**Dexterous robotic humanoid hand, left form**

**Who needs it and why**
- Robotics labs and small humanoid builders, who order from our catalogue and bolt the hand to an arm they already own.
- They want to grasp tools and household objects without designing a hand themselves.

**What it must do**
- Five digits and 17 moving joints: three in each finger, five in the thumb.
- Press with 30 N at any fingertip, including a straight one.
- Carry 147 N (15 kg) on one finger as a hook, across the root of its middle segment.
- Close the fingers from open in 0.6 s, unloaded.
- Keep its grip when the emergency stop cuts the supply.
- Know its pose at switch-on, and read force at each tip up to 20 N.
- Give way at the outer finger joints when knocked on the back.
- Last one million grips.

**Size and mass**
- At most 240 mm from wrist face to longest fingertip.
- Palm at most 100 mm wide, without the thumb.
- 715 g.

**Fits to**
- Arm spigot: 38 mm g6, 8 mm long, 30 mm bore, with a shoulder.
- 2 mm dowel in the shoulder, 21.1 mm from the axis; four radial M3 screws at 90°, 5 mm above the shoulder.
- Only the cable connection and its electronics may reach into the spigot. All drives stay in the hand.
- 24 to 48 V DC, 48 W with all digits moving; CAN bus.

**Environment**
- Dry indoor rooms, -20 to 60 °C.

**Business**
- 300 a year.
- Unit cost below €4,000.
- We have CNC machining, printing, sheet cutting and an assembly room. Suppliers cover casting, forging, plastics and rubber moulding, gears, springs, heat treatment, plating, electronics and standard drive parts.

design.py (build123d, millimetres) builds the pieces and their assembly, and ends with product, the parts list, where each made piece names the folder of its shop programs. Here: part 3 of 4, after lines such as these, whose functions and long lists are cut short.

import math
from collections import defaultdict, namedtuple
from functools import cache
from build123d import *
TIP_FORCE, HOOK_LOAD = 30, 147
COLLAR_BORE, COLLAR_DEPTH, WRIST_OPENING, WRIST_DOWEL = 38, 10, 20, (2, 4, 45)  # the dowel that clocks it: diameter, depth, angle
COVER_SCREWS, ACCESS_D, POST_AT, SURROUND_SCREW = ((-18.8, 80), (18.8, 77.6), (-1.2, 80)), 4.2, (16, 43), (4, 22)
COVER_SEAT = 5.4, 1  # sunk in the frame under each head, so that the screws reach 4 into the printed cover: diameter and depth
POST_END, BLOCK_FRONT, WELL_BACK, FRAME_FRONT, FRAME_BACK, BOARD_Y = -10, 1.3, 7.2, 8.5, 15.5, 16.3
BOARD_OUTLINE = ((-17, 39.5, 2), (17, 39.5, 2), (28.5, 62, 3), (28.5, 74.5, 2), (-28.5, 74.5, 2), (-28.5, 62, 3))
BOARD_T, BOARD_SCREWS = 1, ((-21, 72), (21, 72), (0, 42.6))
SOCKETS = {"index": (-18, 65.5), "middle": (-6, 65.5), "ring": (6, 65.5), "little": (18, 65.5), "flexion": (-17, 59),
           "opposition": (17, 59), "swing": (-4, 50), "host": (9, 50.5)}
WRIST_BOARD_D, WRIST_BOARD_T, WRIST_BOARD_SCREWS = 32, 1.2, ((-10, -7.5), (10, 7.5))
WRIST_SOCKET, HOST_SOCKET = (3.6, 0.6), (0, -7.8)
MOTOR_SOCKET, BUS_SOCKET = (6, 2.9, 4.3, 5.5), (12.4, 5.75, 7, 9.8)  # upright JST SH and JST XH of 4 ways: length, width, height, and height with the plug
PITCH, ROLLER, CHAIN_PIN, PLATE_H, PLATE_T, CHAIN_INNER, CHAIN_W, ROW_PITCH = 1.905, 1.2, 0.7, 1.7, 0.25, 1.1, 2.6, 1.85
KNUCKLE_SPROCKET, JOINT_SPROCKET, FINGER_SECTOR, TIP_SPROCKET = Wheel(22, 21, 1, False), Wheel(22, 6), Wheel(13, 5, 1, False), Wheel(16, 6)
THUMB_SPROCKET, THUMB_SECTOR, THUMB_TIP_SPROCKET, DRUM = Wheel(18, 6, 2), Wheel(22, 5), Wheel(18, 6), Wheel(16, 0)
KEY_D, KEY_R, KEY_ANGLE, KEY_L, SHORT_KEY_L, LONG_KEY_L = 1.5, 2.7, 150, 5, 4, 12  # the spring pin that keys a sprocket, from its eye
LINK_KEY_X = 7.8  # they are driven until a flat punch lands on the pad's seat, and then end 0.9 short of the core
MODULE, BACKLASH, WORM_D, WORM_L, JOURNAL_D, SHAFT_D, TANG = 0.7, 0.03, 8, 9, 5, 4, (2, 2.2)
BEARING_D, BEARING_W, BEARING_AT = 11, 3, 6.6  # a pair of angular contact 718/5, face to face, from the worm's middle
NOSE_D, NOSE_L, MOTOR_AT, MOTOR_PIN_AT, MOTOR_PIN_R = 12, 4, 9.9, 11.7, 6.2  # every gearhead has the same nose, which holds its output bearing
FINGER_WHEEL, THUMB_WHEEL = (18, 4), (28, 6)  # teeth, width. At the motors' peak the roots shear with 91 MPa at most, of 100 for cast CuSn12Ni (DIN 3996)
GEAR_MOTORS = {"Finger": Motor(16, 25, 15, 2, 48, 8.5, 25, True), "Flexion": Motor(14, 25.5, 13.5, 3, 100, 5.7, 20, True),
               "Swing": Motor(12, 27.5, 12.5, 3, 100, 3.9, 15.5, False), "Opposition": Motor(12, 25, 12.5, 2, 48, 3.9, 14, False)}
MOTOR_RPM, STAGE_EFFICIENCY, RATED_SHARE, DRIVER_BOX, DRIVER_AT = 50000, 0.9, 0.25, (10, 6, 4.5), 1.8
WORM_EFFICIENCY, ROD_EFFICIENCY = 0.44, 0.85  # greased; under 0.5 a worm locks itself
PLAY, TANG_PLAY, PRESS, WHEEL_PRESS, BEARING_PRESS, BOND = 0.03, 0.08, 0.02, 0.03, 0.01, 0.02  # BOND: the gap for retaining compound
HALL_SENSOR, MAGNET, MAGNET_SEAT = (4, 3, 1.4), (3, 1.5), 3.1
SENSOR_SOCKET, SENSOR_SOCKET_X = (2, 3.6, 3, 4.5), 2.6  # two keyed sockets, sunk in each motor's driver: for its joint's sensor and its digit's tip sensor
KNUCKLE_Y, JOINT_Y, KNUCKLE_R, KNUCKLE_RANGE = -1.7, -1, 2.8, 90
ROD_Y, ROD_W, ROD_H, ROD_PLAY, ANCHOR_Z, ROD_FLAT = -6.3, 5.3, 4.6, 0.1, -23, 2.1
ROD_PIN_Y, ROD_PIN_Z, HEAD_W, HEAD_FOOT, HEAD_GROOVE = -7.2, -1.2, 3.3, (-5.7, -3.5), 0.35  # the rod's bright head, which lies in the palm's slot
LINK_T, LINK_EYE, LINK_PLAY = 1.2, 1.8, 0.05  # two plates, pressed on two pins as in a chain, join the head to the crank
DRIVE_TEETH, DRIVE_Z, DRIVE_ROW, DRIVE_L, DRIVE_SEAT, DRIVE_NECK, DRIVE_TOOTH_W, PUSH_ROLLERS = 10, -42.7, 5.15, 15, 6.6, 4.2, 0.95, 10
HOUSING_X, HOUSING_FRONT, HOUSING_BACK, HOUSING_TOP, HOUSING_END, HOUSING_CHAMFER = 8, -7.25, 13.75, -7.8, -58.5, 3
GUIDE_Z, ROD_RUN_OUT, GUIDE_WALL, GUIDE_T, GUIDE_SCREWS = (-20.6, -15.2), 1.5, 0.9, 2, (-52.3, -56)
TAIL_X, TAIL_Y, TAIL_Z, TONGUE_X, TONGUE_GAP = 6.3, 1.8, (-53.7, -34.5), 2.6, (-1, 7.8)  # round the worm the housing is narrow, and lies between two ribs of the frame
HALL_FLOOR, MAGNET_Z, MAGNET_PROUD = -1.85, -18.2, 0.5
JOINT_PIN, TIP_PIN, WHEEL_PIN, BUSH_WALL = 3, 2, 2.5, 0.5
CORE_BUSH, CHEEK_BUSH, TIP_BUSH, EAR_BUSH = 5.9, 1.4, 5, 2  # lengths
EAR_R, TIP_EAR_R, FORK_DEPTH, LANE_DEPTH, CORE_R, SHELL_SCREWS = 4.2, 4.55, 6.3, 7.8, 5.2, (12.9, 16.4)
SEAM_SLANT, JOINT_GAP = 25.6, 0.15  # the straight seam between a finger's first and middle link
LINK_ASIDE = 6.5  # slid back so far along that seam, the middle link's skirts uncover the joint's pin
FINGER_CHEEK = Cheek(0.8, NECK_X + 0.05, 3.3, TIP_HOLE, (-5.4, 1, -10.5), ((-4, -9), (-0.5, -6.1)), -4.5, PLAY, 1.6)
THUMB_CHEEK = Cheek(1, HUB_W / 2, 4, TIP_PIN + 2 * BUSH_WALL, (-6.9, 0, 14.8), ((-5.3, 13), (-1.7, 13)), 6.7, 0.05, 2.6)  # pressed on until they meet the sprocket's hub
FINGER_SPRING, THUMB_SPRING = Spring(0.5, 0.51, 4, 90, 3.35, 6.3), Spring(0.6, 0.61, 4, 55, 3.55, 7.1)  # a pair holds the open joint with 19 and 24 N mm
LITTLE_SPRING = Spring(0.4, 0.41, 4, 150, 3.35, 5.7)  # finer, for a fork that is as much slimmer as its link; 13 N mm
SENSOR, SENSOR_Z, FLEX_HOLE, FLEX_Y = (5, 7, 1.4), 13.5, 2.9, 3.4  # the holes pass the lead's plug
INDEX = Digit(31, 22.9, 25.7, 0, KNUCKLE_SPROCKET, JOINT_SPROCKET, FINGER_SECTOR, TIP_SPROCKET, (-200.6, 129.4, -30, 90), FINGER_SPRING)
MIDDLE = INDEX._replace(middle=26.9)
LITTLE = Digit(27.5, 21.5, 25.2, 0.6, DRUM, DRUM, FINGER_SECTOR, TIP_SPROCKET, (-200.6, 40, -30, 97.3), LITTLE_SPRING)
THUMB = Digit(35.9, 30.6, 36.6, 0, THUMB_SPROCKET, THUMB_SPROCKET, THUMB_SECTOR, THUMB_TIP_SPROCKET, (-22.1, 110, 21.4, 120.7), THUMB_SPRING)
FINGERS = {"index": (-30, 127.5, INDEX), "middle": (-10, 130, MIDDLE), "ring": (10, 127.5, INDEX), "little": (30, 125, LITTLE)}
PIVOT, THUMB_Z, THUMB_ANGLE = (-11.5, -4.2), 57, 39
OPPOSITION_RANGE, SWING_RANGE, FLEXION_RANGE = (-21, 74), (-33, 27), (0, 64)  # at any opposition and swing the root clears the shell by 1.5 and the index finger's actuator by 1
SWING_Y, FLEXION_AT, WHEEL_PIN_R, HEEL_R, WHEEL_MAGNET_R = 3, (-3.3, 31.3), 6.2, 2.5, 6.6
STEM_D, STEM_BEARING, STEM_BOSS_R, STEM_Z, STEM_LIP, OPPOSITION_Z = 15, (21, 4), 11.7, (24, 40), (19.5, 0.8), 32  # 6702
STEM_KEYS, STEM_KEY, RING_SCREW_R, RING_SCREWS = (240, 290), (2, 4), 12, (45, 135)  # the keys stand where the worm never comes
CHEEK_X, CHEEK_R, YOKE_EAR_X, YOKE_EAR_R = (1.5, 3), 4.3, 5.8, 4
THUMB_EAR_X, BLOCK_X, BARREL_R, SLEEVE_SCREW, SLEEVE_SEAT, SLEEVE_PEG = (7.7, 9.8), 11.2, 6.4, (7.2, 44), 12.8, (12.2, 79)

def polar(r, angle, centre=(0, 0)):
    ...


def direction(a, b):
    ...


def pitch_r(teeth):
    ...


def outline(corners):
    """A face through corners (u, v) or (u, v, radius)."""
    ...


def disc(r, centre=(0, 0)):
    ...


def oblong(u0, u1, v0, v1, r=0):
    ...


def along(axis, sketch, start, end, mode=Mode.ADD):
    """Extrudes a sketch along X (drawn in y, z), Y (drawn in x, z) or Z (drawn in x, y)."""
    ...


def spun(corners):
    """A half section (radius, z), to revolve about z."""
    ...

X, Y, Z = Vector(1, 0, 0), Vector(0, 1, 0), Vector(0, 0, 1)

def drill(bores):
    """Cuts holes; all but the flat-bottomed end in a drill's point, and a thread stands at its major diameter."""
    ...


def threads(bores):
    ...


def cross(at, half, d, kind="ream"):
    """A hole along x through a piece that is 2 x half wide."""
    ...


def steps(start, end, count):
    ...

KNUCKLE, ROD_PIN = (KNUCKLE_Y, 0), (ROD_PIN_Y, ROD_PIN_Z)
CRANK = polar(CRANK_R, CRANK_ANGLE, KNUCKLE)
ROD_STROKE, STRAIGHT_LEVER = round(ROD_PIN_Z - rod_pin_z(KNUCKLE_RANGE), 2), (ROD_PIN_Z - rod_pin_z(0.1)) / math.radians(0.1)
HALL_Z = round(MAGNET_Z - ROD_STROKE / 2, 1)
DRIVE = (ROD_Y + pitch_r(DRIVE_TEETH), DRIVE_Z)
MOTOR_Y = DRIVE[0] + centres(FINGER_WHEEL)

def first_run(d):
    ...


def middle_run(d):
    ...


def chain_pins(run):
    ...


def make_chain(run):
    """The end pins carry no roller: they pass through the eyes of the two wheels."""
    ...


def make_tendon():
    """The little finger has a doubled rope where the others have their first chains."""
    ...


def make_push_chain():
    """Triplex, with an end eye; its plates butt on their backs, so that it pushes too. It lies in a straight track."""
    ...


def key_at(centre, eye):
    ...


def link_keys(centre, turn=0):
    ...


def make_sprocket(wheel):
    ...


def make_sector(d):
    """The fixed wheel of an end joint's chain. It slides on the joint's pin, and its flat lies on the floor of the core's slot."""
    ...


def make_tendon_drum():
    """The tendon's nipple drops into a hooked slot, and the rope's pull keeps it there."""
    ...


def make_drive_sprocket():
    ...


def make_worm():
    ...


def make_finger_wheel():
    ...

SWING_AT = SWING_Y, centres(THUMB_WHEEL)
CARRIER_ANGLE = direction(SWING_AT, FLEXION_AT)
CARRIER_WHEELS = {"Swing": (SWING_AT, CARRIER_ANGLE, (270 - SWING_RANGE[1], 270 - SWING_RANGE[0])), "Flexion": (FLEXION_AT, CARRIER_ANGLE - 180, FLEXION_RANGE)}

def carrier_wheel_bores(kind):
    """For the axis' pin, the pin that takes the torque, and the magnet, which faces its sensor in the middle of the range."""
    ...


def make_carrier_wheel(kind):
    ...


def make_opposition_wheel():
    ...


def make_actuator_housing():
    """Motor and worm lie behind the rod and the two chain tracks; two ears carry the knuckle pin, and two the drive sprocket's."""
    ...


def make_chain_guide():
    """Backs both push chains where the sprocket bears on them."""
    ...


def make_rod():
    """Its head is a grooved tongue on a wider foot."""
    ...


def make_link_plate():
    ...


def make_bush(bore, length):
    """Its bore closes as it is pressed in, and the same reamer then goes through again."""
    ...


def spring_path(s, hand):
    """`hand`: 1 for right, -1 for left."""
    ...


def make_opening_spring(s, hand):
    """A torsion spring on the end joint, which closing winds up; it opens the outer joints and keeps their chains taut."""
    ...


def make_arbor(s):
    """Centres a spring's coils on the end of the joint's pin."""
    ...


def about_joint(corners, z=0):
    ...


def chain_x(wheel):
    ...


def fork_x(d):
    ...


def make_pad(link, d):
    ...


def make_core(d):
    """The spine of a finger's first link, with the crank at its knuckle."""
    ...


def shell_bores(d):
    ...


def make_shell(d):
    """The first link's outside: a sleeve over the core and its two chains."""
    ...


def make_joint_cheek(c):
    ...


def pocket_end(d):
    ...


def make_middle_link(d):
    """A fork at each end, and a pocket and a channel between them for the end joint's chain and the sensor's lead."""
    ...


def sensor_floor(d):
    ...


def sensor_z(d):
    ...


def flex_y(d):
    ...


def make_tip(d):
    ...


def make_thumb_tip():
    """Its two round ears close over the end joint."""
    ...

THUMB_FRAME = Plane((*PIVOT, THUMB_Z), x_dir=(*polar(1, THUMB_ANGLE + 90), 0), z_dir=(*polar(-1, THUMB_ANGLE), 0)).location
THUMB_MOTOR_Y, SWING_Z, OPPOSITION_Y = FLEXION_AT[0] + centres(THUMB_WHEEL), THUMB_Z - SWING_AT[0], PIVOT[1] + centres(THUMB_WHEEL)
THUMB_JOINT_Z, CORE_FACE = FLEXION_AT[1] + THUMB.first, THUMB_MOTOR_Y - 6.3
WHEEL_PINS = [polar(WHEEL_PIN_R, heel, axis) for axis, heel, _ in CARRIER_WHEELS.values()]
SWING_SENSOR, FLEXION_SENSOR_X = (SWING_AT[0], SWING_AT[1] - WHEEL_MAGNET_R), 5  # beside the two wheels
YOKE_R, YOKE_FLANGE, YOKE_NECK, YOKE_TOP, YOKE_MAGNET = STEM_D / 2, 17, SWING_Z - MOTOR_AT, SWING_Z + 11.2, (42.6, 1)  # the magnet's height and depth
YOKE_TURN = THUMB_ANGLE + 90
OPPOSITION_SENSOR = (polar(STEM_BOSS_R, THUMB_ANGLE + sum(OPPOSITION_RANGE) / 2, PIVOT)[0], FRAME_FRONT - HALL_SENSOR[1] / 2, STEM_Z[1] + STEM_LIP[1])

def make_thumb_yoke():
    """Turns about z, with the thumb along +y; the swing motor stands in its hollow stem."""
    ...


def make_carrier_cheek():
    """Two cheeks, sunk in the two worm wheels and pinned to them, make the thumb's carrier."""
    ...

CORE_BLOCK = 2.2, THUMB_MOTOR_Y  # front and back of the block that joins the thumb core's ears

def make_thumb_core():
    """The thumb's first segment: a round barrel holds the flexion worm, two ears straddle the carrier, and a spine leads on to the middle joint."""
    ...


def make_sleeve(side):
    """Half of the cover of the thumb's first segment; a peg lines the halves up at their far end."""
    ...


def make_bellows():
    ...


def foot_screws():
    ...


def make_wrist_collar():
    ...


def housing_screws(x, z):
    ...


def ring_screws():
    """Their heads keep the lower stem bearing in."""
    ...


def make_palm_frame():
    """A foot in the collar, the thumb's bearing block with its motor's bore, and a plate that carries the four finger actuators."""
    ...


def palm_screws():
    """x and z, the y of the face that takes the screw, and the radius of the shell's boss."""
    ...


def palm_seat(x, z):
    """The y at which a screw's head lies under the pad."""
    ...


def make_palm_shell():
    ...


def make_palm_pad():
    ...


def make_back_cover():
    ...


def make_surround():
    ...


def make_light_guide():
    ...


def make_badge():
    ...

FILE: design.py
@cache
def make_main_board():
    """Drawn as the back of the hand shows it from inside: x across, y along the hand."""
    with BuildPart() as board:
        along("Z", outline(BOARD_OUTLINE), 0, BOARD_T)
        along("Z", [disc(1.1, p) for p in BOARD_SCREWS], 0, BOARD_T, Mode.SUBTRACT)
    return board.part


@cache
def make_wrist_board():
    """Drawn as the wrist's face shows it."""
    with BuildPart() as board:
        along("Z", disc(WRIST_BOARD_D / 2), 0, WRIST_BOARD_T)
        along("Z", [disc(1.1, (x, -y)) for x, y in WRIST_BOARD_SCREWS], 0, WRIST_BOARD_T, Mode.SUBTRACT)
    return board.part


# ---- Bought parts

def sensor_socket(m, way):
    """The middle of its mouth."""
    return way * SENSOR_SOCKET_X, -DRIVER_AT * m.boxed, m.length + DRIVER_BOX[2] * m.boxed


@cache
def make_motor(kind):
    """Its face lies on z = 0 and its shaft points to -z. It is ordered with a tang on its shaft, and a notch in its nose for the cross pin that holds it."""
    m, spigot, (w, h, t) = GEAR_MOTORS[kind], BEARING_AT + BEARING_W - MOTOR_AT, DRIVER_BOX  # the spigot bears on the near bearing's outer ring
    shoulder = [(m.d / 2, NOSE_L), (NOSE_D / 2, NOSE_L)] if m.d > NOSE_D else []
    with BuildPart() as motor:
        revolve(spun([(0, m.length), (m.d / 2 - 0.4, m.length), (m.d / 2, m.length - 0.4), *shoulder, (NOSE_D / 2, 0), (BEARING_D / 2 - 0.05, 0), (BEARING_D / 2 - 0.05, spigot), (4.5, spigot), (4.5, 0),
                      (SHAFT_D / 2 + PLAY, 0), (SHAFT_D / 2 + PLAY, 1), (3 + PLAY, 1), (3 + PLAY, 4), (0, 4)]), Axis.Z)
        if m.boxed:
            along("Z", oblong(-w / 2, w / 2, -DRIVER_AT - h / 2, h / 2 - DRIVER_AT, 2), m.length, m.length + t)
        for x, y, z in (sensor_socket(m, way) for way in (-1, 1)):
            along("Z", Pos(x, y) * plug_outline(SENSOR_SOCKET), z + 1 - SENSOR_SOCKET[2], z, Mode.SUBTRACT)
        drill([cross((MOTOR_PIN_R, MOTOR_PIN_AT - MOTOR_AT), NOSE_D / 2, TIP_PIN)])
    return motor.part


@cache
def make_motor_shaft():
    end = BEARING_AT + BEARING_W - MOTOR_AT - TANG[1] + PLAY
    with BuildPart() as shaft:
        revolve(spun([(0, end + TANG[1]), (SHAFT_D / 2, end + TANG[1]), (SHAFT_D / 2, 1 + PLAY), (3, 1 + PLAY), (3, 4 - PLAY), (0, 4 - PLAY)]), Axis.Z)
        along("Y", oblong((TANG_PLAY - TANG[0]) / 2, (TANG[0] - TANG_PLAY) / 2, end, end + TANG[1]), -1.7, 1.7)
    return shaft.part


@cache
def make_bearing_ring(bore, outside, width, outer):
    a, b = bore / 2, outside / 2
    land, race = a + 0.3 * (b - a), (width / 2 - 0.3, width / 2 + 0.3)
    if outer:
        half = [(b, 0), (b - 0.35 * (b - a), 0), (b - 0.35 * (b - a), 0.2), (land + 0.02, 0.2), (land + 0.02, race[0] + 0.02), (land - 0.18, race[0] + 0.02)]
    else:
        half = [(a, 0), (land, 0), (land, race[0]), (land - 0.2, race[0])]
    with BuildPart() as bearing:
        revolve(spun([*half, *[(r, width - z) for r, z in reversed(half)]]), Axis.Z)
    return bearing.part


@cache
def make_pin(d, length):
    r, c = d / 2, d / 10
    with BuildPart() as pin:
        revolve(spun([(0, -length / 2), (r - c, -length / 2), (r, c - length / 2), (r, length / 2 - c), (r - c, length / 2), (0, length / 2)]), Axis.Z)
    return pin.part


@cache
def make_screw(d, length, head, high=0):
    """Countersunk, or with a cap head of that height."""
    r = d / 2
    top = [(r, 0), (head / 2, 0), (head / 2, 0.9 * high), (head / 2 - 0.1 * high, high), (0, high)] if high else [(r, r - head / 2), (head / 2, 0), (0, 0)]
    with BuildPart() as screw:
        revolve(spun([(0, -length), (0.8 * r, -length), (r, 0.2 * r - length), *top]), Axis.Z)
        with BuildSketch(Plane.XY.offset(high)):
            RegularPolygon((0.75 if high else 0.63) * r, 6, major_radius=False)
        extrude(amount=-0.55 * (high or d * 0.8), mode=Mode.SUBTRACT)
    return screw.part


@cache
def make_block(w, h, t, r=1.25):
    with BuildPart() as block:
        along("Z", oblong(-w / 2, w / 2, -h / 2, h / 2, r), 0, t)
    return block.part


@cache
def make_socket(size):
    with BuildPart() as socket:
        along("Z", oblong(-size[0] / 2, size[0] / 2, -size[1] / 2, size[1] / 2), 0, size[2])
        along("Z", plug_outline(size), 1, size[2], Mode.SUBTRACT)
    return socket.part


def plug_outline(size, grip=0):
    """Keyed by one cut corner."""
    w, h = (size[0] + grip) / 2 - 0.5, (size[1] + grip) / 2 - 0.5
    return outline([(-w, -h), (w, -h), (w, h - 0.6), (w - 0.6, h), (-w, h)])


@cache
def make_plug(size):
    with BuildPart() as plug:
        along("Z", plug_outline(size, PRESS), 1, size[3])
    return plug.part


@cache
def make_magnet():
    with BuildPart() as magnet:
        Cylinder(MAGNET[0] / 2, MAGNET[1], align=(Align.CENTER, Align.CENTER, Align.MIN))
    return magnet.part


# ---- Where each copy stands, what holds it and when it goes in. Screws in metal get thread locker; worms, chains, rods and bushes get grease.

PLACES, BODIES = defaultdict(list), defaultdict(list, palm=[])
JOINS, JOINTS, LOOPS, COUPLES, SPRINGS, DRIVES, TOOLS, CABLES = ([] for _ in range(8))
HERE, MOTORS = Location(), {}
WHEEL_NAME = {KNUCKLE_SPROCKET: "Knuckle sprocket", JOINT_SPROCKET: "Joint sprocket", TIP_SPROCKET: "Tip sprocket", THUMB_SPROCKET: "Thumb sprocket",
              THUMB_TIP_SPROCKET: "Thumb tip sprocket", DRUM: "Tendon drum"}
SIZE_NAME = {INDEX: "Finger", MIDDLE: "Finger", LITTLE: "Little finger", THUMB: "Thumb"}


def put(piece, body, place, **joins):
    """Adds a copy; each keyword names a join and the copies that it is made with."""
    PLACES[piece].append(place)
    copy = f"{piece}-{len(PLACES[piece])}"
    BODIES[body].append(copy)
    JOINS.extend([copy, other, kind] for kind, others in joins.items() for other in others)
    return copy


def spot(frame, *point):
    return [round(c, 3) for c in (frame * Pos(*point)).position]


def heading(frame, way):
    return [round(c, 5) for c in (frame * Pos(Vector(way))).position - frame.position]


def about_x(centre, angle=0, x=0):
    """Stands a piece's z along the joint pins, with its own x at that angle."""
    return Plane((x, *centre), x_dir=(0, *polar(1, angle)), z_dir=X).location


def facing(at, way):
    return Plane(at, z_dir=way).location


def first(*copies):
    return {"put": list(copies)}


def step(copies, frame, way, travel):
    return {"put": [copies] if isinstance(copies, str) else list(copies), "from": heading(frame, way), "travel": travel}


def threaded(*copies):
    return [{"put": [copy], "in_place": "threaded"} for copy in copies]


def group(name, order, frame, way, travel):
    return [{"group": name, "steps": order}, step("@" + name, frame, way, travel)]


def joint(name, on, moves, frame, at, axis, span=None, kind="hinge"):
    JOINTS.append({"name": name, "type": kind, "on": on, "moves": moves, "at": spot(frame, *at), "axis": heading(frame, axis), **({"range": list(span)} if span else {})})


def cable(d, finish, *stations):
    CABLES.append({"d": d, "finish": finish, "through": [[body, spot(frame, *at), heading(frame, Vector(way).normalized())] for body, frame, at, way in stations]})


def head_torque(m):
    """At the gearhead's shaft, in N m: rated and peak."""
    peak = m.peak / 1000 * m.ratio * STAGE_EFFICIENCY ** m.stages
    return RATED_SHARE * peak, peak


def motor_kind(name):
    return "Finger" if name in FINGERS else name.capitalize()


def drive(joint_name, name, by, gain, ratio):
    """`gain`: the torque at the joint for each N m at the worm, but for the worm's loss; `ratio`: the worm's turns for each of the joint's. The speed is that without load."""
    m = GEAR_MOTORS[motor_kind(name)]
    rated, peak = (round(torque * gain * WORM_EFFICIENCY, 2) for torque in head_torque(m))
    DRIVES.append({"joint": joint_name, "by": by, "rated": rated, "peak": peak, "speed": round(6 * MOTOR_RPM / m.ratio / ratio)})


def fit_worm_drive(name, body, housing, mesh, pin_length, turned=0, between=()):
    """`mesh` has its origin in the worm, z toward the motor and x toward the wheel, on whose side the motor's notch lies.

    The bearings' outer rings stand between the bore's shoulder and the motor's spigot, and retaining compound holds them there, set under a light preload.
    If steps come `between`, the far bearing goes into its seat before them, and the worm is pressed into it there.
    """
    kind, rotor, seat = motor_kind(name), f"{name} worm", mesh * Pos(0, 0, MOTOR_AT) * Rot(0, 0, -90)
    motor, shaft = put(f"{kind} motor", body, seat), put(f"{kind} motor shaft", rotor, mesh * Pos(0, 0, MOTOR_AT) * Rot(0, 0, turned))
    worm = put("Worm", rotor, mesh * Rot(0, 0, turned))
    far, near = ([put("Worm bearing outer ring", body, mesh * Pos(0, 0, z), glue=[housing]), put("Worm bearing inner ring", rotor, mesh * Pos(0, 0, z), press=[worm])]
                 for z in (-BEARING_AT - BEARING_W, BEARING_AT))
    pin = put(f"Pin 2x{pin_length}", body, seat * about_x((MOTOR_PIN_R, MOTOR_PIN_AT - MOTOR_AT)), press=[housing])
    joint(rotor, body, rotor, mesh, (0, 0, 0), -Z)
    MOTORS[name] = motor, body, seat
    ahead, on_worm = ([step(far, mesh, Z, 40), *between], []) if between else ([], [step(far, mesh, -Z, 5)])
    unit = [first(worm), *on_worm, step(near, mesh, Z, 5), step([motor, shaft], mesh, Z, 10)]
    return worm, [motor, shaft], [*ahead, *group(f"{name} motor", unit, mesh, Z, 50), step(pin, seat, -X, 20)]


def fit_sensor_plug(name, way):
    """A sensor's lead goes into one of the two sockets of that motor."""
    motor, body, seat = MOTORS[name]
    return step(put("Sensor plug", body, seat * Pos(sensor_socket(GEAR_MOTORS[motor_kind(name)], way)) * Pos(0, 0, -SENSOR_SOCKET[2]), press=[motor]), seat, Z, 2.5)


def fit_keys(body, frame, places, length, middle, pairs):
    """Key pins from both sides, with their middles so far out, each through one of the two `pairs` of copies."""
    name = "Key pin" if length == KEY_L else "Short key pin"
    return [step([put(name, body, frame * about_x(p, 0, way * middle), press=pair) for p in places], frame, X * way, 10) for way, pair in zip((-1, 1), pairs)]


def fit_joint_wheels(wheel, body, frame, centre, eye):
    """The two wheels at one end of a first link's chains."""
    return [put(WHEEL_NAME[wheel], body, frame * about_x(centre, eye, way * chain_x(wheel))) for way in (-1, 1)]


def fit_joint_cheeks(name, c, body, frame):
    return [put(name, body, frame * about_x((JOINT_Y, 0), 0, x)) for x in (-c.x - c.t, c.x)]


def fit_tip(name, d, frame, link, sector, chain):
    """The outer two links, built on the bench with the end joint where `frame` stands. First the middle chain is riveted to its two wheels, while both eyes lie open.

    The link is then passed over the loose sector and the chain. A finger's joint is pinned to its two cheeks before that, with a feeler of 0.1 beside the tip's neck,
    and goes in between the skirts. The thumb's is pinned in the link's own ears, and the tip slides over it. The chain is held taut while the keys are driven.
    """
    size, middle, body, pivot = SIZE_NAME[d], f"{name} middle", f"{name} tip", (JOINT_Y, 0)
    tip, wheel = put(f"{size} tip", body, frame), put(WHEEL_NAME[d.end], body, frame * about_x(pivot, d.eyes[3]))
    kind, c, host, holder = ("Thumb", THUMB_CHEEK, body, tip) if d is THUMB else ("Finger", FINGER_CHEEK, middle, link)
    cheeks = fit_joint_cheeks(f"{kind} joint cheek", c, host, frame)
    keying = step([put("Long key pin", host, frame * about_x(p), press=[holder, *cheeks]) for p in about_joint(c.keys)], frame, X, 18)
    neck = [*(cheeks if d is THUMB else [tip]), wheel]
    bush, key = put("Tip bush", body, frame * about_x(pivot), press=neck), put("Key pin", body, frame * about_x(key_at(pivot, d.eyes[3])), press=neck)
    pin = put(f"Pin 2x{2 * int(d.spring.fork)}", middle, frame * about_x(pivot), press=[link] if d is THUMB else cheeks)
    sensor = put("Tip force sensor", body, frame * Pos(0, sensor_floor(d), sensor_z(d)) * Rot(90, 0, 0), glue=[tip])
    pad = put(f"{size} tip pad", body, frame, glue=[tip])
    TOOLS.append({"on": pad, "at": spot(frame, 0, sensor_floor(d) - 3, sensor_z(d)), "payload_kg": TIP_FORCE / 10})
    springs, arbors = [], []
    for way in (-1, 1):
        place = frame * about_x(pivot, 0, way * (d.spring.inner + d.spring.fork) / 2)
        springs.append(put(f"Left {size.lower()} spring" if way > 0 else f"{size} spring", middle if d is THUMB else body, place))
        arbors.append(put(f"{size} spring arbor", middle, place))
        lower, _, upper = spring_path(d.spring, -way)
        SPRINGS.append({"copy": springs[-1], "from": [middle, spot(place, *(lower @ 0))], "to": [body, spot(place, *(upper @ 1))]})
    sides = lambda pair: [step(copy, frame, X * way, 8) for way, copy in zip((-1, 1), pair)]
    pinning, covering = [*sides(arbors), step(pin, frame, X, 18)], [step(sensor, frame, -Y, 6), step(pad, frame, -Y, 15)]
    riveting, passing = [first(wheel, sector), *threaded(chain)], step(link, frame, -Z, 45)
    if d is THUMB:
        return wheel, [*riveting, *sides(cheeks), step(bush, frame, X, 8), step(key, frame, X, 8), passing, step(springs, frame, Z, 15), *pinning, step(tip, frame, Z, 22), keying, *covering]
    return wheel, [*riveting, step(tip, frame, Z, 15), step(key, frame, X, 12), step(bush, frame, X, 12), *sides(cheeks), step(springs, frame, -Z, 15), *pinning, *covering, passing, keying]


def fit_outer_links(name, d, frame, core, fixed, span):
    """All that lies beyond the core, with `frame` at the middle joint; `fixed` are the wheels at the digit's root.

    Each first chain hangs on its root wheel from the start; it is drawn up the digit and riveted to its middle wheel before that goes on its pin. The middle chain
    comes with the finished outer links, and its sector drops into the core's slot. The joint's pin goes in last: in the thumb through the link's ears, and in a finger
    while the link stands aside on its seam. That takes 1.7 more of the chain at most, and a tip that is held curled by 30 degrees gives 2.6.
    """
    size, inner, body, pivot = SIZE_NAME[d], f"{name} first", f"{name} middle", (JOINT_Y, 0)
    length = "Long finger" if d is MIDDLE else size
    root, end = frame * Pos(0, 0, -d.first), frame * Pos(0, 0, d.middle)
    sector = put("Thumb sector" if d is THUMB else "Finger sector", inner, frame * about_x(pivot))
    bushes = [put("Cheek bush", inner, frame * about_x(pivot, 0, way * (CORE_BUSH - CHEEK_BUSH) / 2), press=[core]) for way in (-1, 1)]
    link = put(f"{length} middle link", body, frame)
    pad = put(f"{length} middle pad", body, frame, glue=[link])
    wheels = fit_joint_wheels(d.wheel, body, frame, pivot, d.eyes[1])
    pairs = [[wheel, link] for wheel in wheels]
    chains = [put("Tendon" if d is LITTLE else f"{size} first chain", inner, root * Pos(way * chain_x(d.wheel), 0, 0)) for way in (-1, 1)]
    chain = put(f"{length} middle chain", body, frame)
    tip_wheel, bench = fit_tip(name, d, end, link, sector, chain)
    joint(f"{name} middle joint", inner, body, frame, (0, *pivot), X, (0, span))
    joint(f"{name} end joint", body, f"{name} tip", end, (0, *pivot), X, (0, round(span * d.sector.teeth / d.end.teeth, 1)))
    driven = "thumb flexion" if d is THUMB else f"{name} knuckle"
    # These "belts" are open lengths, anchored at both ends. They only pull a joint shut, and the springs open it, so that a finger gives way to a knock on its back
    COUPLES.extend({"follows": f"{name} middle joint", "drive": driven, "between": [w, f], "belt": c} for w, f, c in zip(wheels, fixed, chains))
    COUPLES.append({"follows": f"{name} end joint", "drive": f"{name} middle joint", "between": [tip_wheel, sector], "belt": chain})
    if d is THUMB:
        pin = put("Pin 3x18", body, frame * about_x(pivot), press=[link])
        closing = [step(pin, frame, X, 20), *fit_keys(body, frame, [key_at(pivot, d.eyes[1])], KEY_L, fork_x(d) + 1.4 - KEY_L / 2, pairs)]
    else:  # the wheels are the link's ears, and its skirts keep the pin in
        pin = put("Roller 3x11.8", body, frame * about_x(pivot))
        aside = {copy: heading(frame, (0, *polar(LINK_ASIDE, SEAM_SLANT))) for s in bench for copy in s["put"] if copy not in (sector, chain)}
        closing = [{**step(pin, frame, X, 20), "aside": aside}, *fit_keys(body, frame, link_keys(pivot), SHORT_KEY_L, LINK_KEY_X - d.slim - SHORT_KEY_L / 2, pairs)]
    order = [step(wheels, frame, Z, 15), *threaded(*chains), *group(f"{name} outer links", bench, frame, Z, 15), *closing, step(pad, frame, -Y, 15)]
    return [step(bushes[0], frame, -X, 5), step(bushes[1], frame, X, 5)], order


def fit_finger(name, x, z, d):
    frame, size = Pos(x, 0, z), SIZE_NAME[d]
    inner, slider, turning, coupler = (f"{name} {part}" for part in ("first", "rod", "wheel", "link"))
    housing = put("Actuator housing", "palm", frame)
    mesh = frame * Plane((0, MOTOR_Y, DRIVE_Z), x_dir=-Y, z_dir=Z).location
    worm, motor, motor_order = fit_worm_drive(name, "palm", housing, mesh, 16)
    sprocket = put("Drive sprocket", turning, frame * about_x(DRIVE, 180))
    wheel = put("Finger worm wheel", turning, frame * about_x(DRIVE, 180), press=[sprocket])
    bush = put("Drive bush", turning, frame * about_x(DRIVE), press=[sprocket])
    axle = put("Pin 2x18", "palm", frame * about_x(DRIVE), press=[housing])
    sensor = put("Joint sensor", "palm", frame * Pos(0, HALL_FLOOR, HALL_Z) * Rot(90, 0, 0), glue=[housing])
    guide = put("Chain guide", "palm", frame * Plane((0, HOUSING_FRONT, 0), x_dir=-X, z_dir=-Y).location)
    guide_screws = [put("Guide screw", "palm", frame * facing((0, HOUSING_FRONT - GUIDE_T, at), -Y)) for at in GUIDE_SCREWS]
    rod = put("Rod", slider, frame * Pos(0, ROD_Y, 0))
    magnet = put("Sensor magnet", slider, frame * facing((0, ROD_Y + ROD_H / 2 + MAGNET_PROUD - MAGNET[1], MAGNET_Z), Y), glue=[rod])
    pushers = [put("Push chain", slider, frame * Pos(way * DRIVE_ROW, 0, 0)) for way in (-1, 1)]
    anchor = put("Pin 3x16", slider, frame * about_x((ROD_Y, ANCHOR_Z)), press=[rod, *pushers])
    side = HEAD_W / 2 + LINK_PLAY
    links = [put("Link plate", coupler, frame * about_x(ROD_PIN, direction(ROD_PIN, CRANK), x)) for x in (-side - LINK_T, side)]
    link_pins = [put("Roller 2x5.8", coupler, frame * about_x(at), press=links) for at in (ROD_PIN, CRANK)]
    fixed = fit_joint_wheels(d.root, "palm", frame, KNUCKLE, d.eyes[0])
    keying = fit_keys("palm", frame, [key_at(KNUCKLE, d.eyes[0])], KEY_L, HOUSING_X - KEY_L / 2, [[wheel, housing] for wheel in fixed])
    knuckle_pin = put("Pin 3x16", "palm", frame * about_x(KNUCKLE), press=[housing])
    core = put(f"{size} core", inner, frame)
    core_bush = put("Core bush", inner, frame * about_x(KNUCKLE), press=[core])
    crank_bush = put("Crank bush", inner, frame * about_x(CRANK), press=[core])
    shell = put(f"{size} shell", inner, frame)
    shell_screws = [put("Shell screw", inner, frame * facing(b.at, -Y)) for b in shell_bores(d)]
    pad = put(f"{size} first pad", inner, frame, glue=[shell])
    screws = [put("Actuator screw", "palm", facing((u, FRAME_BACK, v), Y)) for u, v in housing_screws(x, z)]

    joint(f"{name} knuckle", "palm", inner, frame, (0, *KNUCKLE), X, (0, KNUCKLE_RANGE))  # in an empty fist the tip meets the palm from 84 on
    joint(slider, "palm", slider, frame, (0, *ROD_PIN), -Z, (0, ROD_STROKE), "slide")
    joint(coupler, slider, coupler, frame, (0, *ROD_PIN), X, (-1, 25))
    joint(turning, "palm", turning, frame, (0, *DRIVE), X)
    LOOPS.append({"between": [coupler, inner], "at": spot(frame, 0, *CRANK), "axis": [1, 0, 0]})
    COUPLES.append({"follows": turning, "drive": slider, "ratio": 360 / (DRIVE_TEETH * PITCH), "between": [sprocket, pushers[0]]})
    COUPLES.append({"follows": f"{name} worm", "drive": turning, "ratio": FINGER_WHEEL[0], "between": [worm, wheel]})
    # Rated with the finger straight, where 30 N asks most of it: 3.7 N m in the middle finger. The lever grows by a fifth toward mid-stroke
    drive(f"{name} knuckle", name, motor, FINGER_WHEEL[0] * STRAIGHT_LEVER * math.tau / (DRIVE_TEETH * PITCH) * ROD_EFFICIENCY,
          FINGER_WHEEL[0] * ROD_STROKE / (DRIVE_TEETH * PITCH) * 360 / KNUCKLE_RANGE)
    core_order, outer_order = fit_outer_links(name, d, frame * Pos(0, 0, d.first), core, fixed, KNUCKLE_RANGE)

    first_link = [first(core), step(core_bush, frame, X, 10), step(crank_bush, frame, X, 8), *core_order, step(shell, frame, Z, 35), step(shell_screws, frame, -Y, 10), step(pad, frame, -Y, 15)]
    linked = [first(links[0]), step(link_pins, frame, X, 8), step(rod, frame, X, 8), step(magnet, frame, Y, 4), *group(inner, first_link, frame, X, 12), step(links[1], frame, X, 8)]
    order = [first(housing), step(sensor, frame, -Y, 10), *motor_order, fit_sensor_plug(name, -1),
             *group(turning, [first(sprocket), step(wheel, frame, X, 12), step(bush, frame, X, 18)], frame, -Y, 15), step(axle, frame, X, 20),
             *group(f"{name} finger", linked, frame, Z, 32), step(pushers, frame, -Y, 6), step(anchor, frame, X, 18), step(guide, frame, -Y, 5), step(guide_screws, frame, -Y, 8),
             step(fixed, frame, -Y, 18), step(knuckle_pin, frame, X, 20), *keying, *outer_order, fit_sensor_plug(name, 1)]
    return [*group(f"{name} actuator", order, frame, -Y, 30), step(screws, frame, Y, 8)]

def fit_thumb(palm_frame):
    frame, upright, (low, high) = THUMB_FRAME, Pos(*PIVOT, 0) * Rot(0, 0, YOKE_TURN), STEM_Z
    yoke = put("Thumb yoke", "thumb yoke", upright)
    stem_wheel = put("Opposition worm wheel", "thumb yoke", Pos(*PIVOT, OPPOSITION_Z), glue=[yoke])
    stem_keys = [put("Stem key pin", "thumb yoke", facing((*polar(NOSE_D / 2 + 0.15 + STEM_KEY[1] / 2, a, PIVOT), OPPOSITION_Z), polar(1, a)), press=[stem_wheel, yoke]) for a in STEM_KEYS]
    lower, upper = ([put("Stem bearing outer ring", "palm", Pos(*PIVOT, z), glue=[palm_frame]), put("Stem bearing inner ring", "thumb yoke", Pos(*PIVOT, z), press=[yoke])]
                    for z in (low, high - STEM_BEARING[1]))
    mesh = Plane((PIVOT[0], OPPOSITION_Y, OPPOSITION_Z), x_dir=-Y, z_dir=X).location
    opposition_worm, opposition_motor, opposition_order = fit_worm_drive("opposition", "palm", palm_frame, mesh, 16, between=[step(upper, HERE, -Z, 30)])
    keepers = [put("Ring screw", "palm", facing((*p, low), -Z)) for p in ring_screws()]
    yoke_bushes = [put("Ear bush", "thumb yoke", frame * about_x(SWING_AT, 0, way * (CHEEK_X[1] + 0.05 + EAR_BUSH / 2)), press=[yoke]) for way in (-1, 1)]
    mesh = frame * Plane((0, SWING_AT[0], 0), x_dir=Z, z_dir=Y).location
    swing_worm, swing_motor, swing_order = fit_worm_drive("swing", "thumb yoke", yoke, mesh, 12, (90 - CARRIER_ANGLE) * THUMB_WHEEL[0])

    cheeks = [put("Carrier cheek", "thumb carrier", frame * about_x((0, 0), 0, x)) for x in (-CHEEK_X[1], CHEEK_X[0])]
    seats = {kind: frame * about_x(axis, heel) for kind, (axis, heel, _) in CARRIER_WHEELS.items()}
    wheels = [put(f"{kind} worm wheel", "thumb carrier", seat) for kind, seat in seats.items()]
    wheel_pins = [put("Pin 2.5x6", "thumb carrier", frame * about_x(at), press=[wheel, *cheeks]) for at, wheel in zip(WHEEL_PINS, wheels)]
    fixed = fit_joint_wheels(THUMB.root, "thumb carrier", frame, FLEXION_AT, THUMB.eyes[0])
    keying = fit_keys("thumb carrier", frame, [key_at(FLEXION_AT, THUMB.eyes[0])], KEY_L, CHEEK_X[0] + KEY_L / 2, list(zip(fixed, cheeks)))
    swing_pin = put("Roller 3x11.8", "thumb carrier", frame * about_x(SWING_AT), press=[wheels[0], *cheeks])
    flexion_pin = put("Pin 3x20", "thumb carrier", frame * about_x(FLEXION_AT), press=[wheels[1], *cheeks])

    core = put("Thumb core", "thumb first", frame)
    core_bushes = [put("Ear bush", "thumb first", frame * about_x(FLEXION_AT, 0, way * (THUMB_EAR_X[0] - 0.05 + EAR_BUSH / 2)), press=[core]) for way in (-1, 1)]
    mesh = frame * Plane((0, THUMB_MOTOR_Y, FLEXION_AT[1]), x_dir=-Y, z_dir=Z).location
    flexion_worm, flexion_motor, flexion_order = fit_worm_drive("flexion", "thumb first", core, mesh, 18, -CARRIER_ANGLE * THUMB_WHEEL[0])
    halves = [put(f"Thumb sleeve {side} half", "thumb first", frame) for side in ("front", "back")]
    sleeve_screws = [put("Sleeve screw", "thumb first", frame * facing((way * SLEEVE_SEAT, *SLEEVE_SCREW), X * way)) for way in (-1, 1)]

    stem_magnet = put("Sensor magnet", "thumb yoke", upright * facing((0, YOKE_MAGNET[1] - YOKE_FLANGE / 2, YOKE_MAGNET[0]), -Y), glue=[yoke])
    wheel_magnets = [put("Sensor magnet", "thumb carrier", seat * Pos(carrier_wheel_bores(kind)[2].at) * Pos(0, 0, -MAGNET[1]), glue=[wheel]) for (kind, seat), wheel in zip(seats.items(), wheels)]
    stem_sensor = put("Joint sensor", "palm", Pos(*OPPOSITION_SENSOR), glue=[palm_frame])
    swing_sensor = put("Joint sensor", "thumb yoke", frame * about_x(SWING_SENSOR, 0, YOKE_EAR_X - HALL_SENSOR[2]), glue=[yoke])
    flexion_sensor = put("Joint sensor", "thumb first", frame * Plane((FLEXION_SENSOR_X, CORE_FACE + HALL_SENSOR[2], FLEXION_AT[1]), x_dir=Z, z_dir=-Y).location, glue=[core])

    joint("thumb opposition", "palm", "thumb yoke", HERE, (*PIVOT, OPPOSITION_Z), Z, OPPOSITION_RANGE)
    joint("thumb swing", "thumb yoke", "thumb carrier", frame, (0, *SWING_AT), X, SWING_RANGE)
    joint("thumb flexion", "thumb carrier", "thumb first", frame, (0, *FLEXION_AT), X, FLEXION_RANGE)
    JOINTS[-1]["after"] = {"thumb swing": -28}  # on a level thumb, the tip comes to rest on the palm at 49
    for name, worm, wheel, ratio, motor in (("opposition", opposition_worm, stem_wheel, -THUMB_WHEEL[0], opposition_motor),
                                            ("swing", swing_worm, wheels[0], THUMB_WHEEL[0], swing_motor), ("flexion", flexion_worm, wheels[1], -THUMB_WHEEL[0], flexion_motor)):
        COUPLES.append({"follows": f"{name} worm", "drive": f"thumb {name}", "ratio": ratio, "between": [worm, wheel]})
        drive(f"thumb {name}", name, motor, abs(ratio), abs(ratio))
    core_order, outer_order = fit_outer_links("thumb", THUMB, frame * Pos(0, 0, THUMB_JOINT_Z), core, fixed, FLEXION_RANGE[1])

    # Cheeks and wheels are a matched set, and are pressed together on the jig pins that held their axis holes in line for reaming
    carrier = [first(cheeks[0]), step(wheel_pins, frame, X, 10), step(wheels, frame, X, 10), step(cheeks[1], frame, X, 6), step(wheel_magnets, frame, X, 4),
               step(fixed[0], frame, -X, 8), step(fixed[1], frame, X, 8), *keying]
    thumb = [first(core), step(core_bushes[0], frame, -X, 5), step(core_bushes[1], frame, X, 5), step(flexion_sensor, frame, -Y, 15), *flexion_order, fit_sensor_plug("flexion", 1), *core_order]
    stem = [first(yoke), step(yoke_bushes[0], frame, -X, 5), step(yoke_bushes[1], frame, X, 5), step(swing_sensor, frame, X, 4), step(stem_magnet, frame, -Z, 4), *swing_order,
            *group("thumb carrier", carrier, frame, Z, 25), step(swing_pin, frame, -X, 20),
            *group("thumb first", thumb, frame, Y, 30), step(flexion_pin, frame, -X, 25), *outer_order, fit_sensor_plug("flexion", -1)]
    order = [*opposition_order, step(stem_sensor, HERE, -Y, 10), fit_sensor_plug("opposition", 1), step(stem_wheel, HERE, -Y, 30), step(lower, HERE, -Z, 16),
             step(keepers, HERE, -Z, 16), *group("thumb root", stem, HERE, Z, 25), *[step(key, HERE, polar(1, a), 6) for key, a in zip(stem_keys, STEM_KEYS)], fit_sensor_plug("swing", 1)]
    covering = [step(halves[0], frame, -X, 20), step(sleeve_screws[0], frame, -X, 12), step(halves[1], frame, X, 20), step(sleeve_screws[1], frame, X, 12)]
    return order, covering


def fit_plug(kind, board, place):
    socket = put(f"{kind} socket", "palm", place, solder=[board])
    return socket, put(f"{kind} plug", "palm", place, press=[socket])


def fit_palm():
    collar, frame = put("Wrist collar", "palm", HERE), put("Palm frame", "palm", HERE)
    collar_screws = [put("Collar screw", "palm", facing((*p, COLLAR_DEPTH), -Z)) for p in foot_screws()]
    fingers = [s for name, (x, z, d) in FINGERS.items() for s in fit_finger(name, x, z, d)]
    thumb, covering = fit_thumb(frame)

    board = put("Main board", "palm", MAIN_BOARD)
    sockets, plugs = zip(*(fit_plug("Bus" if name == "host" else "Motor", board, MAIN_BOARD * Pos(*at, BOARD_T)) for name, at in SOCKETS.items()))
    board_screws = [put("Board screw", "palm", facing((x, BOARD_Y + BOARD_T, z), Y)) for x, z in BOARD_SCREWS]
    wrist = put("Wrist board", "palm", WRIST_BOARD)
    wrist_socket, wrist_plug = fit_plug("Bus", wrist, Pos(*WRIST_SOCKET, COLLAR_DEPTH) * Rot(0, 0, 90))
    host_socket = put("Bus socket", "palm", Pos(*HOST_SOCKET, COLLAR_DEPTH - WRIST_BOARD_T) * Rot(180, 0, 0), solder=[wrist])
    wrist_screws = [put("Board screw", "palm", facing((*p, COLLAR_DEPTH - WRIST_BOARD_T), -Z)) for p in WRIST_BOARD_SCREWS]

    surround, cover = put("Back surround", "palm", HERE), put("Back cover", "palm", HERE)
    light, badge = put("Light guide", "palm", HERE, glue=[cover]), put("Badge", "palm", HERE, glue=[cover])
    cover_screws = [put("Cover screw", "palm", facing((x, FRAME_FRONT + COVER_SEAT[1], z), -Y)) for x, z in COVER_SCREWS]
    surround_screw = put("Surround screw", "palm", facing((SURROUND_SCREW[0], WELL_BACK, SURROUND_SCREW[1]), -Y))
    shell = put("Palm shell", "palm", HERE)
    shell_screws = [put("Palm screw", "palm", facing((x, palm_seat(x, z), z), -Y)) for x, z, *_ in palm_screws()]
    pad, bellows = put("Palm pad", "palm", HERE, glue=[shell]), put("Bellows", "palm", HERE, glue=[shell], snap=[surround])

    return [first(frame), *thumb, step(collar, HERE, -Z, 10), step(collar_screws, HERE, -Z, 20), *fingers,
            *group("main board", [first(board), step(sockets, HERE, -Y, 8), step(plugs, HERE, -Y, 8)], HERE, Y, 15), step(board_screws, HERE, Y, 8),
            *group("wrist board", [first(wrist), step(wrist_socket, HERE, Z, 8), step(host_socket, HERE, -Z, 8), step(wrist_plug, HERE, Z, 8)], HERE, -Z, 20), step(wrist_screws, HERE, -Z, 15),
            step(surround, HERE, Y, 30), step(surround_screw, HERE, -Y, 30), step(shell, HERE, -Y, 100), step(shell_screws, HERE, -Y, 15),
            *group("back cover", [first(cover), step(light, HERE, Y, 10), step(badge, HERE, Y, 5)], HERE, Y, 30), step(cover_screws, HERE, -Y, 35),
            step(pad, HERE, -Y, 20), *covering, step(bellows, THUMB_FRAME, Z, 140)]


MAIN_BOARD = Plane((0, BOARD_Y + BOARD_T, 0), x_dir=X, z_dir=-Y).location
WRIST_BOARD = Pos(0, 0, COLLAR_DEPTH) * Rot(180, 0, 0)
ORDER = fit_palm()


# ---- Cables

MOTOR_LEAD, BUS_LEAD, SENSOR_LEAD, FLEX = 1.4, 2.8, 0.5, 0.3
MOTOR_END = {kind: MOTOR_AT + m.length for kind, m in GEAR_MOTORS.items()}


def at_plug(name):
    x, z = SOCKETS[name]
    return "palm", HERE, (x, BOARD_Y - (BUS_SOCKET if name == "host" else MOTOR_SOCKET)[3], z), Y


def at_motor(name, way):
    (_, body, seat), (x, y, z) = MOTORS[name], sensor_socket(GEAR_MOTORS[motor_kind(name)], way)
    return body, seat, (x, y, z + SENSOR_SOCKET[3] - SENSOR_SOCKET[2]), -Z


def stations(body, frame, *points):
    return [(body, frame, *p) for p in points]


def slack_loop(body, frame, y, z, r):
    """One loose turn beyond a motor's driver, which draws in as the digit closes."""
    return [(body, frame, (r * c, y + 0.6 * r * s, z + k / 5), (-s, 0.6 * c, 0)) for k, (c, s) in enumerate(polar(1, a) for a in steps(180, 540, 4))]


def sensor_flex(name, d, frame):
    """From the tip's sensor to the middle joint, where `frame` stands. It lies on the bare back of the tip's sprocket and on the core's cheek, clear of all teeth,
    and takes a loose turn beside the chain in the middle link's pocket."""
    end, z, y, pocket = frame * Pos(0, 0, d.middle), sensor_z(d) - 2, flex_y(d), pocket_end(d)
    hub = max(y, JOINT_Y + pitch_r(d.end.teeth) - 0.6)
    loop = [((-2.2 - k / 4, 1.9 + 2.6 * c, pocket - 3.4 + 2.6 * s), (0, s, -c)) for k, (c, s) in enumerate(polar(1, a) for a in steps(0, -360, 4))]
    return [*stations(f"{name} tip", end, ((0, sensor_floor(d), z), Y), ((0, y - 1, z), Y), ((0, y, z - 1), -Z), ((0, y, FORK_DEPTH), -Z), ((0, hub, 1.5), -Z)),
            *stations(f"{name} middle", end, ((0, hub, -1), -Z)), *stations(f"{name} middle", frame, ((-0.8, 4.4, pocket), -Z), *loop, ((-2.3, 4.5, 1.5), -Z))]


for name, (x, z, d) in FINGERS.items():
    frame, side, rear, y, lead = Pos(x, 0, z), 1 if x < 0 else -1, DRIVE_Z + MOTOR_END["Finger"], MOTOR_Y + DRIVER_AT, HALL_FLOOR - 1.35
    cable(MOTOR_LEAD, "black plastic", *stations("palm", frame, ((DRIVER_BOX[0] / 2 * side, y, rear + 2.6), X * side), ((9.2 * side, y, rear - 1.6), -Z),
                                                 ((9.2 * side, 5.5, TAIL_Z[1] + 2), -Z), ((7.6 * side, 4.5, TAIL_Z[1] - 8), -Z)),
          ("palm", HERE, (x + 7.6 * side, 4.5, 75), -Z), at_plug(name))
    cable(SENSOR_LEAD, "black plastic", *stations("palm", frame, ((HALL_SENSOR[0] / 2, lead, HALL_Z), X), ((HOUSING_X - 0.3, lead, HALL_Z), X), ((9.2, lead + 1.5, HALL_Z + 0.8), (0, 1, 1)),
                                                  ((8.8, 4, rear - 3), Z), ((7.5, 6.5, rear + 5.5), (-0.5, 0.5, 1)), ((4.6, y, rear + 8), -X)), at_motor(name, -1))
    cable(FLEX, "#8a5a1c plastic", *sensor_flex(name, d, frame * Pos(0, 0, d.first)), *stations(f"{name} first", frame, ((-2.3, 4.5, d.first - 1.5), -Z), ((-2.3, 4.4, 7.5), -Z)),
          ("palm", frame, (-2.3, 4.4, 4.5), -Z), *slack_loop("palm", frame, 9.8, 1.6, 5.5), at_motor(name, 1))

rear, y = FLEXION_AT[1] + MOTOR_END["Flexion"], THUMB_MOTOR_Y + DRIVER_AT
cable(FLEX, "#8a5a1c plastic", *sensor_flex("thumb", THUMB, THUMB_FRAME * Pos(0, 0, THUMB_JOINT_Z)),
      *stations("thumb first", THUMB_FRAME, ((-3.4, 5.6, rear + 1.2), (-1, 1, 0)), ((-6.6, 7.6, rear + 1), (-1, 0.5, -0.3)), ((-8.3, 8.5, rear - 6), -Z), ((-8.8, 10.5, rear - 9), Y), ((-8.3, 12.5, rear - 6), Z), ((-6.5, 11.5, rear + 5.5), Z), ((-4.4, 12, rear + 7.8), X)),
      at_motor("flexion", -1))
cable(SENSOR_LEAD, "black plastic", *stations("thumb first", THUMB_FRAME, ((FLEXION_SENSOR_X, CORE_FACE - 0.35, FLEXION_AT[1] + 2), Z), ((5.5, CORE_FACE - 0.4, FLEXION_AT[1] + 6.5), Z), ((6.5, CORE_BLOCK[0] - 0.4, 42), Z),
                                              ((7, CORE_BLOCK[0] - 0.4, 49.5), Z), ((8, 7, 59), Z), ((6.6, 10.5, rear + 5), Z), ((4.4, 12, rear + 7.8), -X)), at_motor("flexion", 1))
cable(SENSOR_LEAD, "black plastic", *stations("thumb yoke", THUMB_FRAME, ((YOKE_EAR_X + 0.3, *SWING_SENSOR), (1, 0, -1)), ((YOKE_R + 0.5, SWING_SENSOR[0], 0), -Z), ((4, 2, -9), -X)),
      *stations("palm", HERE, ((-9, 6.5, 61), (1, 0, 0.5)), ((-1.5, -1, 60), (0.3, -1, -0.6)), ((1.5, -8, 44), -Z), ((1.5, -8.2, 23), -Z), ((-4.5, -7.5, 13.9), -X)), at_motor("swing", 1))
cable(SENSOR_LEAD, "black plastic", *stations("palm", HERE, ((OPPOSITION_SENSOR[0] + 2, OPPOSITION_SENSOR[1], OPPOSITION_SENSOR[2] + 0.7), X), ((10, 6.5, 41.7), X), ((16, 6.5, 39), X),
                                              ((25.5, 8.5, 38.5), (1, 0.3, -0.5))), at_motor("opposition", 1))
cable(MOTOR_LEAD, "black plastic", *stations("thumb first", THUMB_FRAME, ((DRIVER_BOX[0] / 2, y, rear + 2.4), X), ((9, y, rear - 1.8), -Z), ((8.6, 13, 48), -Z), ((7.4, 12, 28), -Z)),
      *stations("palm", HERE, ((-33.5, -1, 45.5), (0, 1, 0.3)), ((-37, 4, 57), Z), ((-31.5, 4, 65), X), ((-26, 4, 59), -Z), ((-21.5, 4.5, 53.5), (1, 0.3, 0.3))), at_plug("flexion"))
cable(MOTOR_LEAD, "black plastic", ("thumb yoke", HERE, (*polar(NOSE_D / 2, -60, PIVOT), SWING_Z - MOTOR_END["Swing"] + 1.5), polar(1, -60)),
      *stations("palm", HERE, ((-3.5, -11.5, 18.5), (1, 0.4, 0.1)), ((2, -7, 23), Z), ((2.4, -5.4, 38), Z), ((-1, 3, 48.5), (-0.5, 1, 0.5))), at_plug("swing"))
cable(MOTOR_LEAD, "black plastic", *stations("palm", HERE, ((PIVOT[0] + MOTOR_END["Opposition"], 6.2, OPPOSITION_Z), X), ((27.7, 4.5, 37), Z), ((20.5, 4.5, 53), (-0.4, 0, 1))), at_plug("opposition"))
cable(BUS_LEAD, "black plastic", *stations("palm", HERE, ((WRIST_SOCKET[0], -0.8, COLLAR_DEPTH + BUS_SOCKET[3]), Z), ((6, -2.5, 30), Z), ((8.5, -3.2, 41.5), Z)), at_plug("host"))


def made(name, material, finish):
    return {name: {"folder": name.lower().replace(" ", "_"), "material": material, "finish": finish}}


def tapped(name, material, finish, bores):
    return {name: {**made(name, material, finish)[name], "threads": threads(bores)}}


def bought(name, what, material, finish, grams, **more):
    return {name: {"bought": what, "material": material, "finish": finish, "grams": grams, **more}}


def small_screw(name, what, d, length, neck, pitch):
    return bought(name, what, "steel", "blackened steel", round(0.0075 * d * d * length, 2), threads=[{"male": True, "d": d, "pitch": pitch, "from": [0, 0, -neck], "to": [0, 0, -length]}])


def chain_piece(name, run):
    links = len(chain_pins(run)) - 1
    what = f"stainless {'duplex ' * (run.rows - 1)}roller chain, pitch 1.905, {links} links, {350 * run.rows} N"
    return bought(name, what, "stainless steel", "polished steel", round(links * run.rows * PITCH * 0.02, 2))


if __name__ == "__main__":
    assembly = Compound(children=[
        *[at * make_wrist_collar() for at in PLACES["Wrist collar"]],  # Wrist collar
        *[at * make_palm_frame() for at in PLACES["Palm frame"]],  # Palm frame
        *[at * make_palm_shell() for at in PLACES["Palm shell"]],  # Palm shell
        *[at * make_palm_pad() for at in PLACES["Palm pad"]],  # Palm pad
        *[at * make_bellows() for at in PLACES["Bellows"]],  # Bellows
        *[at * make_back_cover() for at in PLACES["Back cover"]],  # Back cover
        *[at * make_surround() for at in PLACES["Back surround"]],  # Back surround
        *[at * make_light_guide() for at in PLACES["Light guide"]],  # Light guide
        *[at * make_badge() for at in PLACES["Badge"]],  # Badge
        *[at * make_main_board() for at in PLACES["Main board"]],  # Main board
        *[at * make_wrist_board() for at in PLACES["Wrist board"]],  # Wrist board
        *[at * make_actuator_housing() for at in PLACES["Actuator housing"]],  # Actuator housing
        *[at * make_chain_guide() for at in PLACES["Chain guide"]],  # Chain guide
        *[at * make_worm() for at in PLACES["Worm"]],  # Worm
        *[at * make_finger_wheel() for at in PLACES["Finger worm wheel"]],  # Finger worm wheel
        *[at * make_drive_sprocket() for at in PLACES["Drive sprocket"]],  # Drive sprocket
        *[at * make_push_chain() for at in PLACES["Push chain"]],  # Push chain
        *[at * make_rod() for at in PLACES["Rod"]],  # Rod
        *[at * make_link_plate() for at in PLACES["Link plate"]],  # Link plate
        *[at * make_core(INDEX) for at in PLACES["Finger core"]],  # Finger core
        *[at * make_core(LITTLE) for at in PLACES["Little finger core"]],  # Little finger core
        *[at * make_shell(INDEX) for at in PLACES["Finger shell"]],  # Finger shell
        *[at * make_shell(LITTLE) for at in PLACES["Little finger shell"]],  # Little finger shell
        *[at * make_pad("first", INDEX) for at in PLACES["Finger first pad"]],  # Finger first pad
        *[at * make_pad("first", LITTLE) for at in PLACES["Little finger first pad"]],  # Little finger first pad
        *[at * make_middle_link(INDEX) for at in PLACES["Finger middle link"]],  # Finger middle link
        *[at * make_pad("middle", INDEX) for at in PLACES["Finger middle pad"]],  # Finger middle pad
        *[at * make_chain(middle_run(INDEX)) for at in PLACES["Finger middle chain"]],  # Finger middle chain
        *[at * make_middle_link(MIDDLE) for at in PLACES["Long finger middle link"]],  # Long finger middle link
        *[at * make_pad("middle", MIDDLE) for at in PLACES["Long finger middle pad"]],  # Long finger middle pad
        *[at * make_chain(middle_run(MIDDLE)) for at in PLACES["Long finger middle chain"]],  # Long finger middle chain
        *[at * make_middle_link(LITTLE) for at in PLACES["Little finger middle link"]],  # Little finger middle link
        *[at * make_pad("middle", LITTLE) for at in PLACES["Little finger middle pad"]],  # Little finger middle pad
        *[at * make_chain(middle_run(LITTLE)) for at in PLACES["Little finger middle chain"]],  # Little finger middle chain
        *[at * make_middle_link(THUMB) for at in PLACES["Thumb middle link"]],  # Thumb middle link
        *[at * make_pad("middle", THUMB) for at in PLACES["Thumb middle pad"]],  # Thumb middle pad
        *[at * make_chain(middle_run(THUMB)) for at in PLACES["Thumb middle chain"]],  # Thumb middle chain
        *[at * make_tip(INDEX) for at in PLACES["Finger tip"]],  # Finger tip
        *[at * make_pad("tip", INDEX) for at in PLACES["Finger tip pad"]],  # Finger tip pad
        *[at * make_tip(LITTLE) for at in PLACES["Little finger tip"]],  # Little finger tip
        *[at * make_pad("tip", LITTLE) for at in PLACES["Little finger tip pad"]],  # Little finger tip pad
        *[at * make_thumb_tip() for at in PLACES["Thumb tip"]],  # Thumb tip
        *[at * make_pad("tip", THUMB) for at in PLACES["Thumb tip pad"]],  # Thumb tip pad
        *[at * make_chain(first_run(INDEX)) for at in PLACES["Finger first chain"]],  # Finger first chain
        *[at * make_chain(first_run(THUMB)) for at in PLACES["Thumb first chain"]],  # Thumb first chain
        *[at * make_tendon() for at in PLACES["Tendon"]],  # Tendon
        *[at * make_tendon_drum() for at in PLACES["Tendon drum"]],  # Tendon drum
        *[at * make_sprocket(KNUCKLE_SPROCKET) for at in PLACES["Knuckle sprocket"]],  # Knuckle sprocket
        *[at * make_sprocket(JOINT_SPROCKET) for at in PLACES["Joint sprocket"]],  # Joint sprocket
        *[at * make_sprocket(TIP_SPROCKET) for at in PLACES["Tip sprocket"]],  # Tip sprocket
        *[at * make_sprocket(THUMB_SPROCKET) for at in PLACES["Thumb sprocket"]],  # Thumb sprocket
        *[at * make_sprocket(THUMB_TIP_SPROCKET) for at in PLACES["Thumb tip sprocket"]],  # Thumb tip sprocket
        *[at * make_sector(INDEX) for at in PLACES["Finger sector"]],  # Finger sector
        *[at * make_sector(THUMB) for at in PLACES["Thumb sector"]],  # Thumb sector
        *[at * make_joint_cheek(FINGER_CHEEK) for at in PLACES["Finger joint cheek"]],  # Finger joint cheek
        *[at * make_joint_cheek(THUMB_CHEEK) for at in PLACES["Thumb joint cheek"]],  # Thumb joint cheek
        *[at * make_opening_spring(FINGER_SPRING, 1) for at in PLACES["Finger spring"]],  # Finger spring
        *[at * make_opening_spring(FINGER_SPRING, -1) for at in PLACES["Left finger spring"]],  # Left finger spring
        *[at * make_opening_spring(LITTLE_SPRING, 1) for at in PLACES["Little finger spring"]],  # Little finger spring
        *[at * make_opening_spring(LITTLE_SPRING, -1) for at in PLACES["Left little finger spring"]],  # Left little finger spring
        *[at * make_opening_spring(THUMB_SPRING, 1) for at in PLACES["Thumb spring"]],  # Thumb spring
        *[at * make_opening_spring(THUMB_SPRING, -1) for at in PLACES["Left thumb spring"]],  # Left thumb spring
        *[at * make_arbor(FINGER_SPRING) for at in PLACES["Finger spring arbor"]],  # Finger spring arbor
        *[at * make_arbor(LITTLE_SPRING) for at in PLACES["Little finger spring arbor"]],  # Little finger spring arbor
        *[at * make_arbor(THUMB_SPRING) for at in PLACES["Thumb spring arbor"]],  # Thumb spring arbor
        *[at * make_bush(JOINT_PIN, CORE_BUSH) for at in PLACES["Core bush"]],  # Core bush
        *[at * make_bush(JOINT_PIN, CHEEK_BUSH) for at in PLACES["Cheek bush"]],  # Cheek bush
        *[at * make_bush(TIP_PIN, HEAD_W) for at in PLACES["Crank bush"]],  # Crank bush
        *[at * make_bush(TIP_PIN, TIP_BUSH) for at in PLACES["Tip bush"]],  # Tip bush
        *[at * make_bush(TIP_PIN, DRIVE_L) for at in PLACES["Drive bush"]],  # Drive bush
        *[at * make_bush(JOINT_PIN, EAR_BUSH) for at in PLACES["Ear bush"]],  # Ear bush
        *[at * make_thumb_yoke() for at in PLACES["Thumb yoke"]],  # Thumb yoke
        *[at * make_opposition_wheel() for at in PLACES["Opposition worm wheel"]],  # Opposition worm wheel
        *[at * make_carrier_wheel("Swing") for at in PLACES["Swing worm wheel"]],  # Swing worm wheel
        *[at * make_carrier_wheel("Flexion") for at in PLACES["Flexion worm wheel"]],  # Flexion worm wheel
        *[at * make_carrier_cheek() for at in PLACES["Carrier cheek"]],  # Carrier cheek
        *[at * make_thumb_core() for at in PLACES["Thumb core"]],  # Thumb core
        *[at * make_sleeve(-1) for at in PLACES["Thumb sleeve front half"]],  # Thumb sleeve front half
        *[at * make_sleeve(1) for at in PLACES["Thumb sleeve back half"]],  # Thumb sleeve back half
        *[at * make_motor("Finger") for at in PLACES["Finger motor"]],  # Finger motor
        *[at * make_motor_shaft() for at in PLACES["Finger motor shaft"]],  # Finger motor shaft

        *[at * make_motor("Opposition") for at in PLACES["Opposition motor"]],  # Opposition motor
        *[at * make_motor_shaft() for at in PLACES["Opposition motor shaft"]],  # Opposition motor shaft
        *[at * make_motor("Swing") for at in PLACES["Swing motor"]],  # Swing motor
        *[at * make_motor_shaft() for at in PLACES["Swing motor shaft"]],  # Swing motor shaft
        *[at * make_motor("Flexion") for at in PLACES["Flexion motor"]],  # Flexion motor
        *[at * make_motor_shaft() for at in PLACES["Flexion motor shaft"]],  # Flexion motor shaft
        *[at * make_bearing_ring(JOURNAL_D, BEARING_D, BEARING_W, True) for at in PLACES["Worm bearing outer ring"]],  # Worm bearing outer ring
        *[at * make_bearing_ring(JOURNAL_D, BEARING_D, BEARING_W, False) for at in PLACES["Worm bearing inner ring"]],  # Worm bearing inner ring
        *[at * make_bearing_ring(STEM_D, *STEM_BEARING, True) for at in PLACES["Stem bearing outer ring"]],  # Stem bearing outer ring
        *[at * make_bearing_ring(STEM_D, *STEM_BEARING, False) for at in PLACES["Stem bearing inner ring"]],  # Stem bearing inner ring
        *[at * make_magnet() for at in PLACES["Sensor magnet"]],  # Sensor magnet
        *[at * make_block(*HALL_SENSOR) for at in PLACES["Joint sensor"]],  # Joint sensor
        *[at * make_plug(SENSOR_SOCKET) for at in PLACES["Sensor plug"]],  # Sensor plug
        *[at * make_block(*SENSOR) for at in PLACES["Tip force sensor"]],  # Tip force sensor
        *[at * make_socket(MOTOR_SOCKET) for at in PLACES["Motor socket"]],  # Motor socket
        *[at * make_plug(MOTOR_SOCKET) for at in PLACES["Motor plug"]],  # Motor plug
        *[at * make_socket(BUS_SOCKET) for at in PLACES["Bus socket"]],  # Bus socket
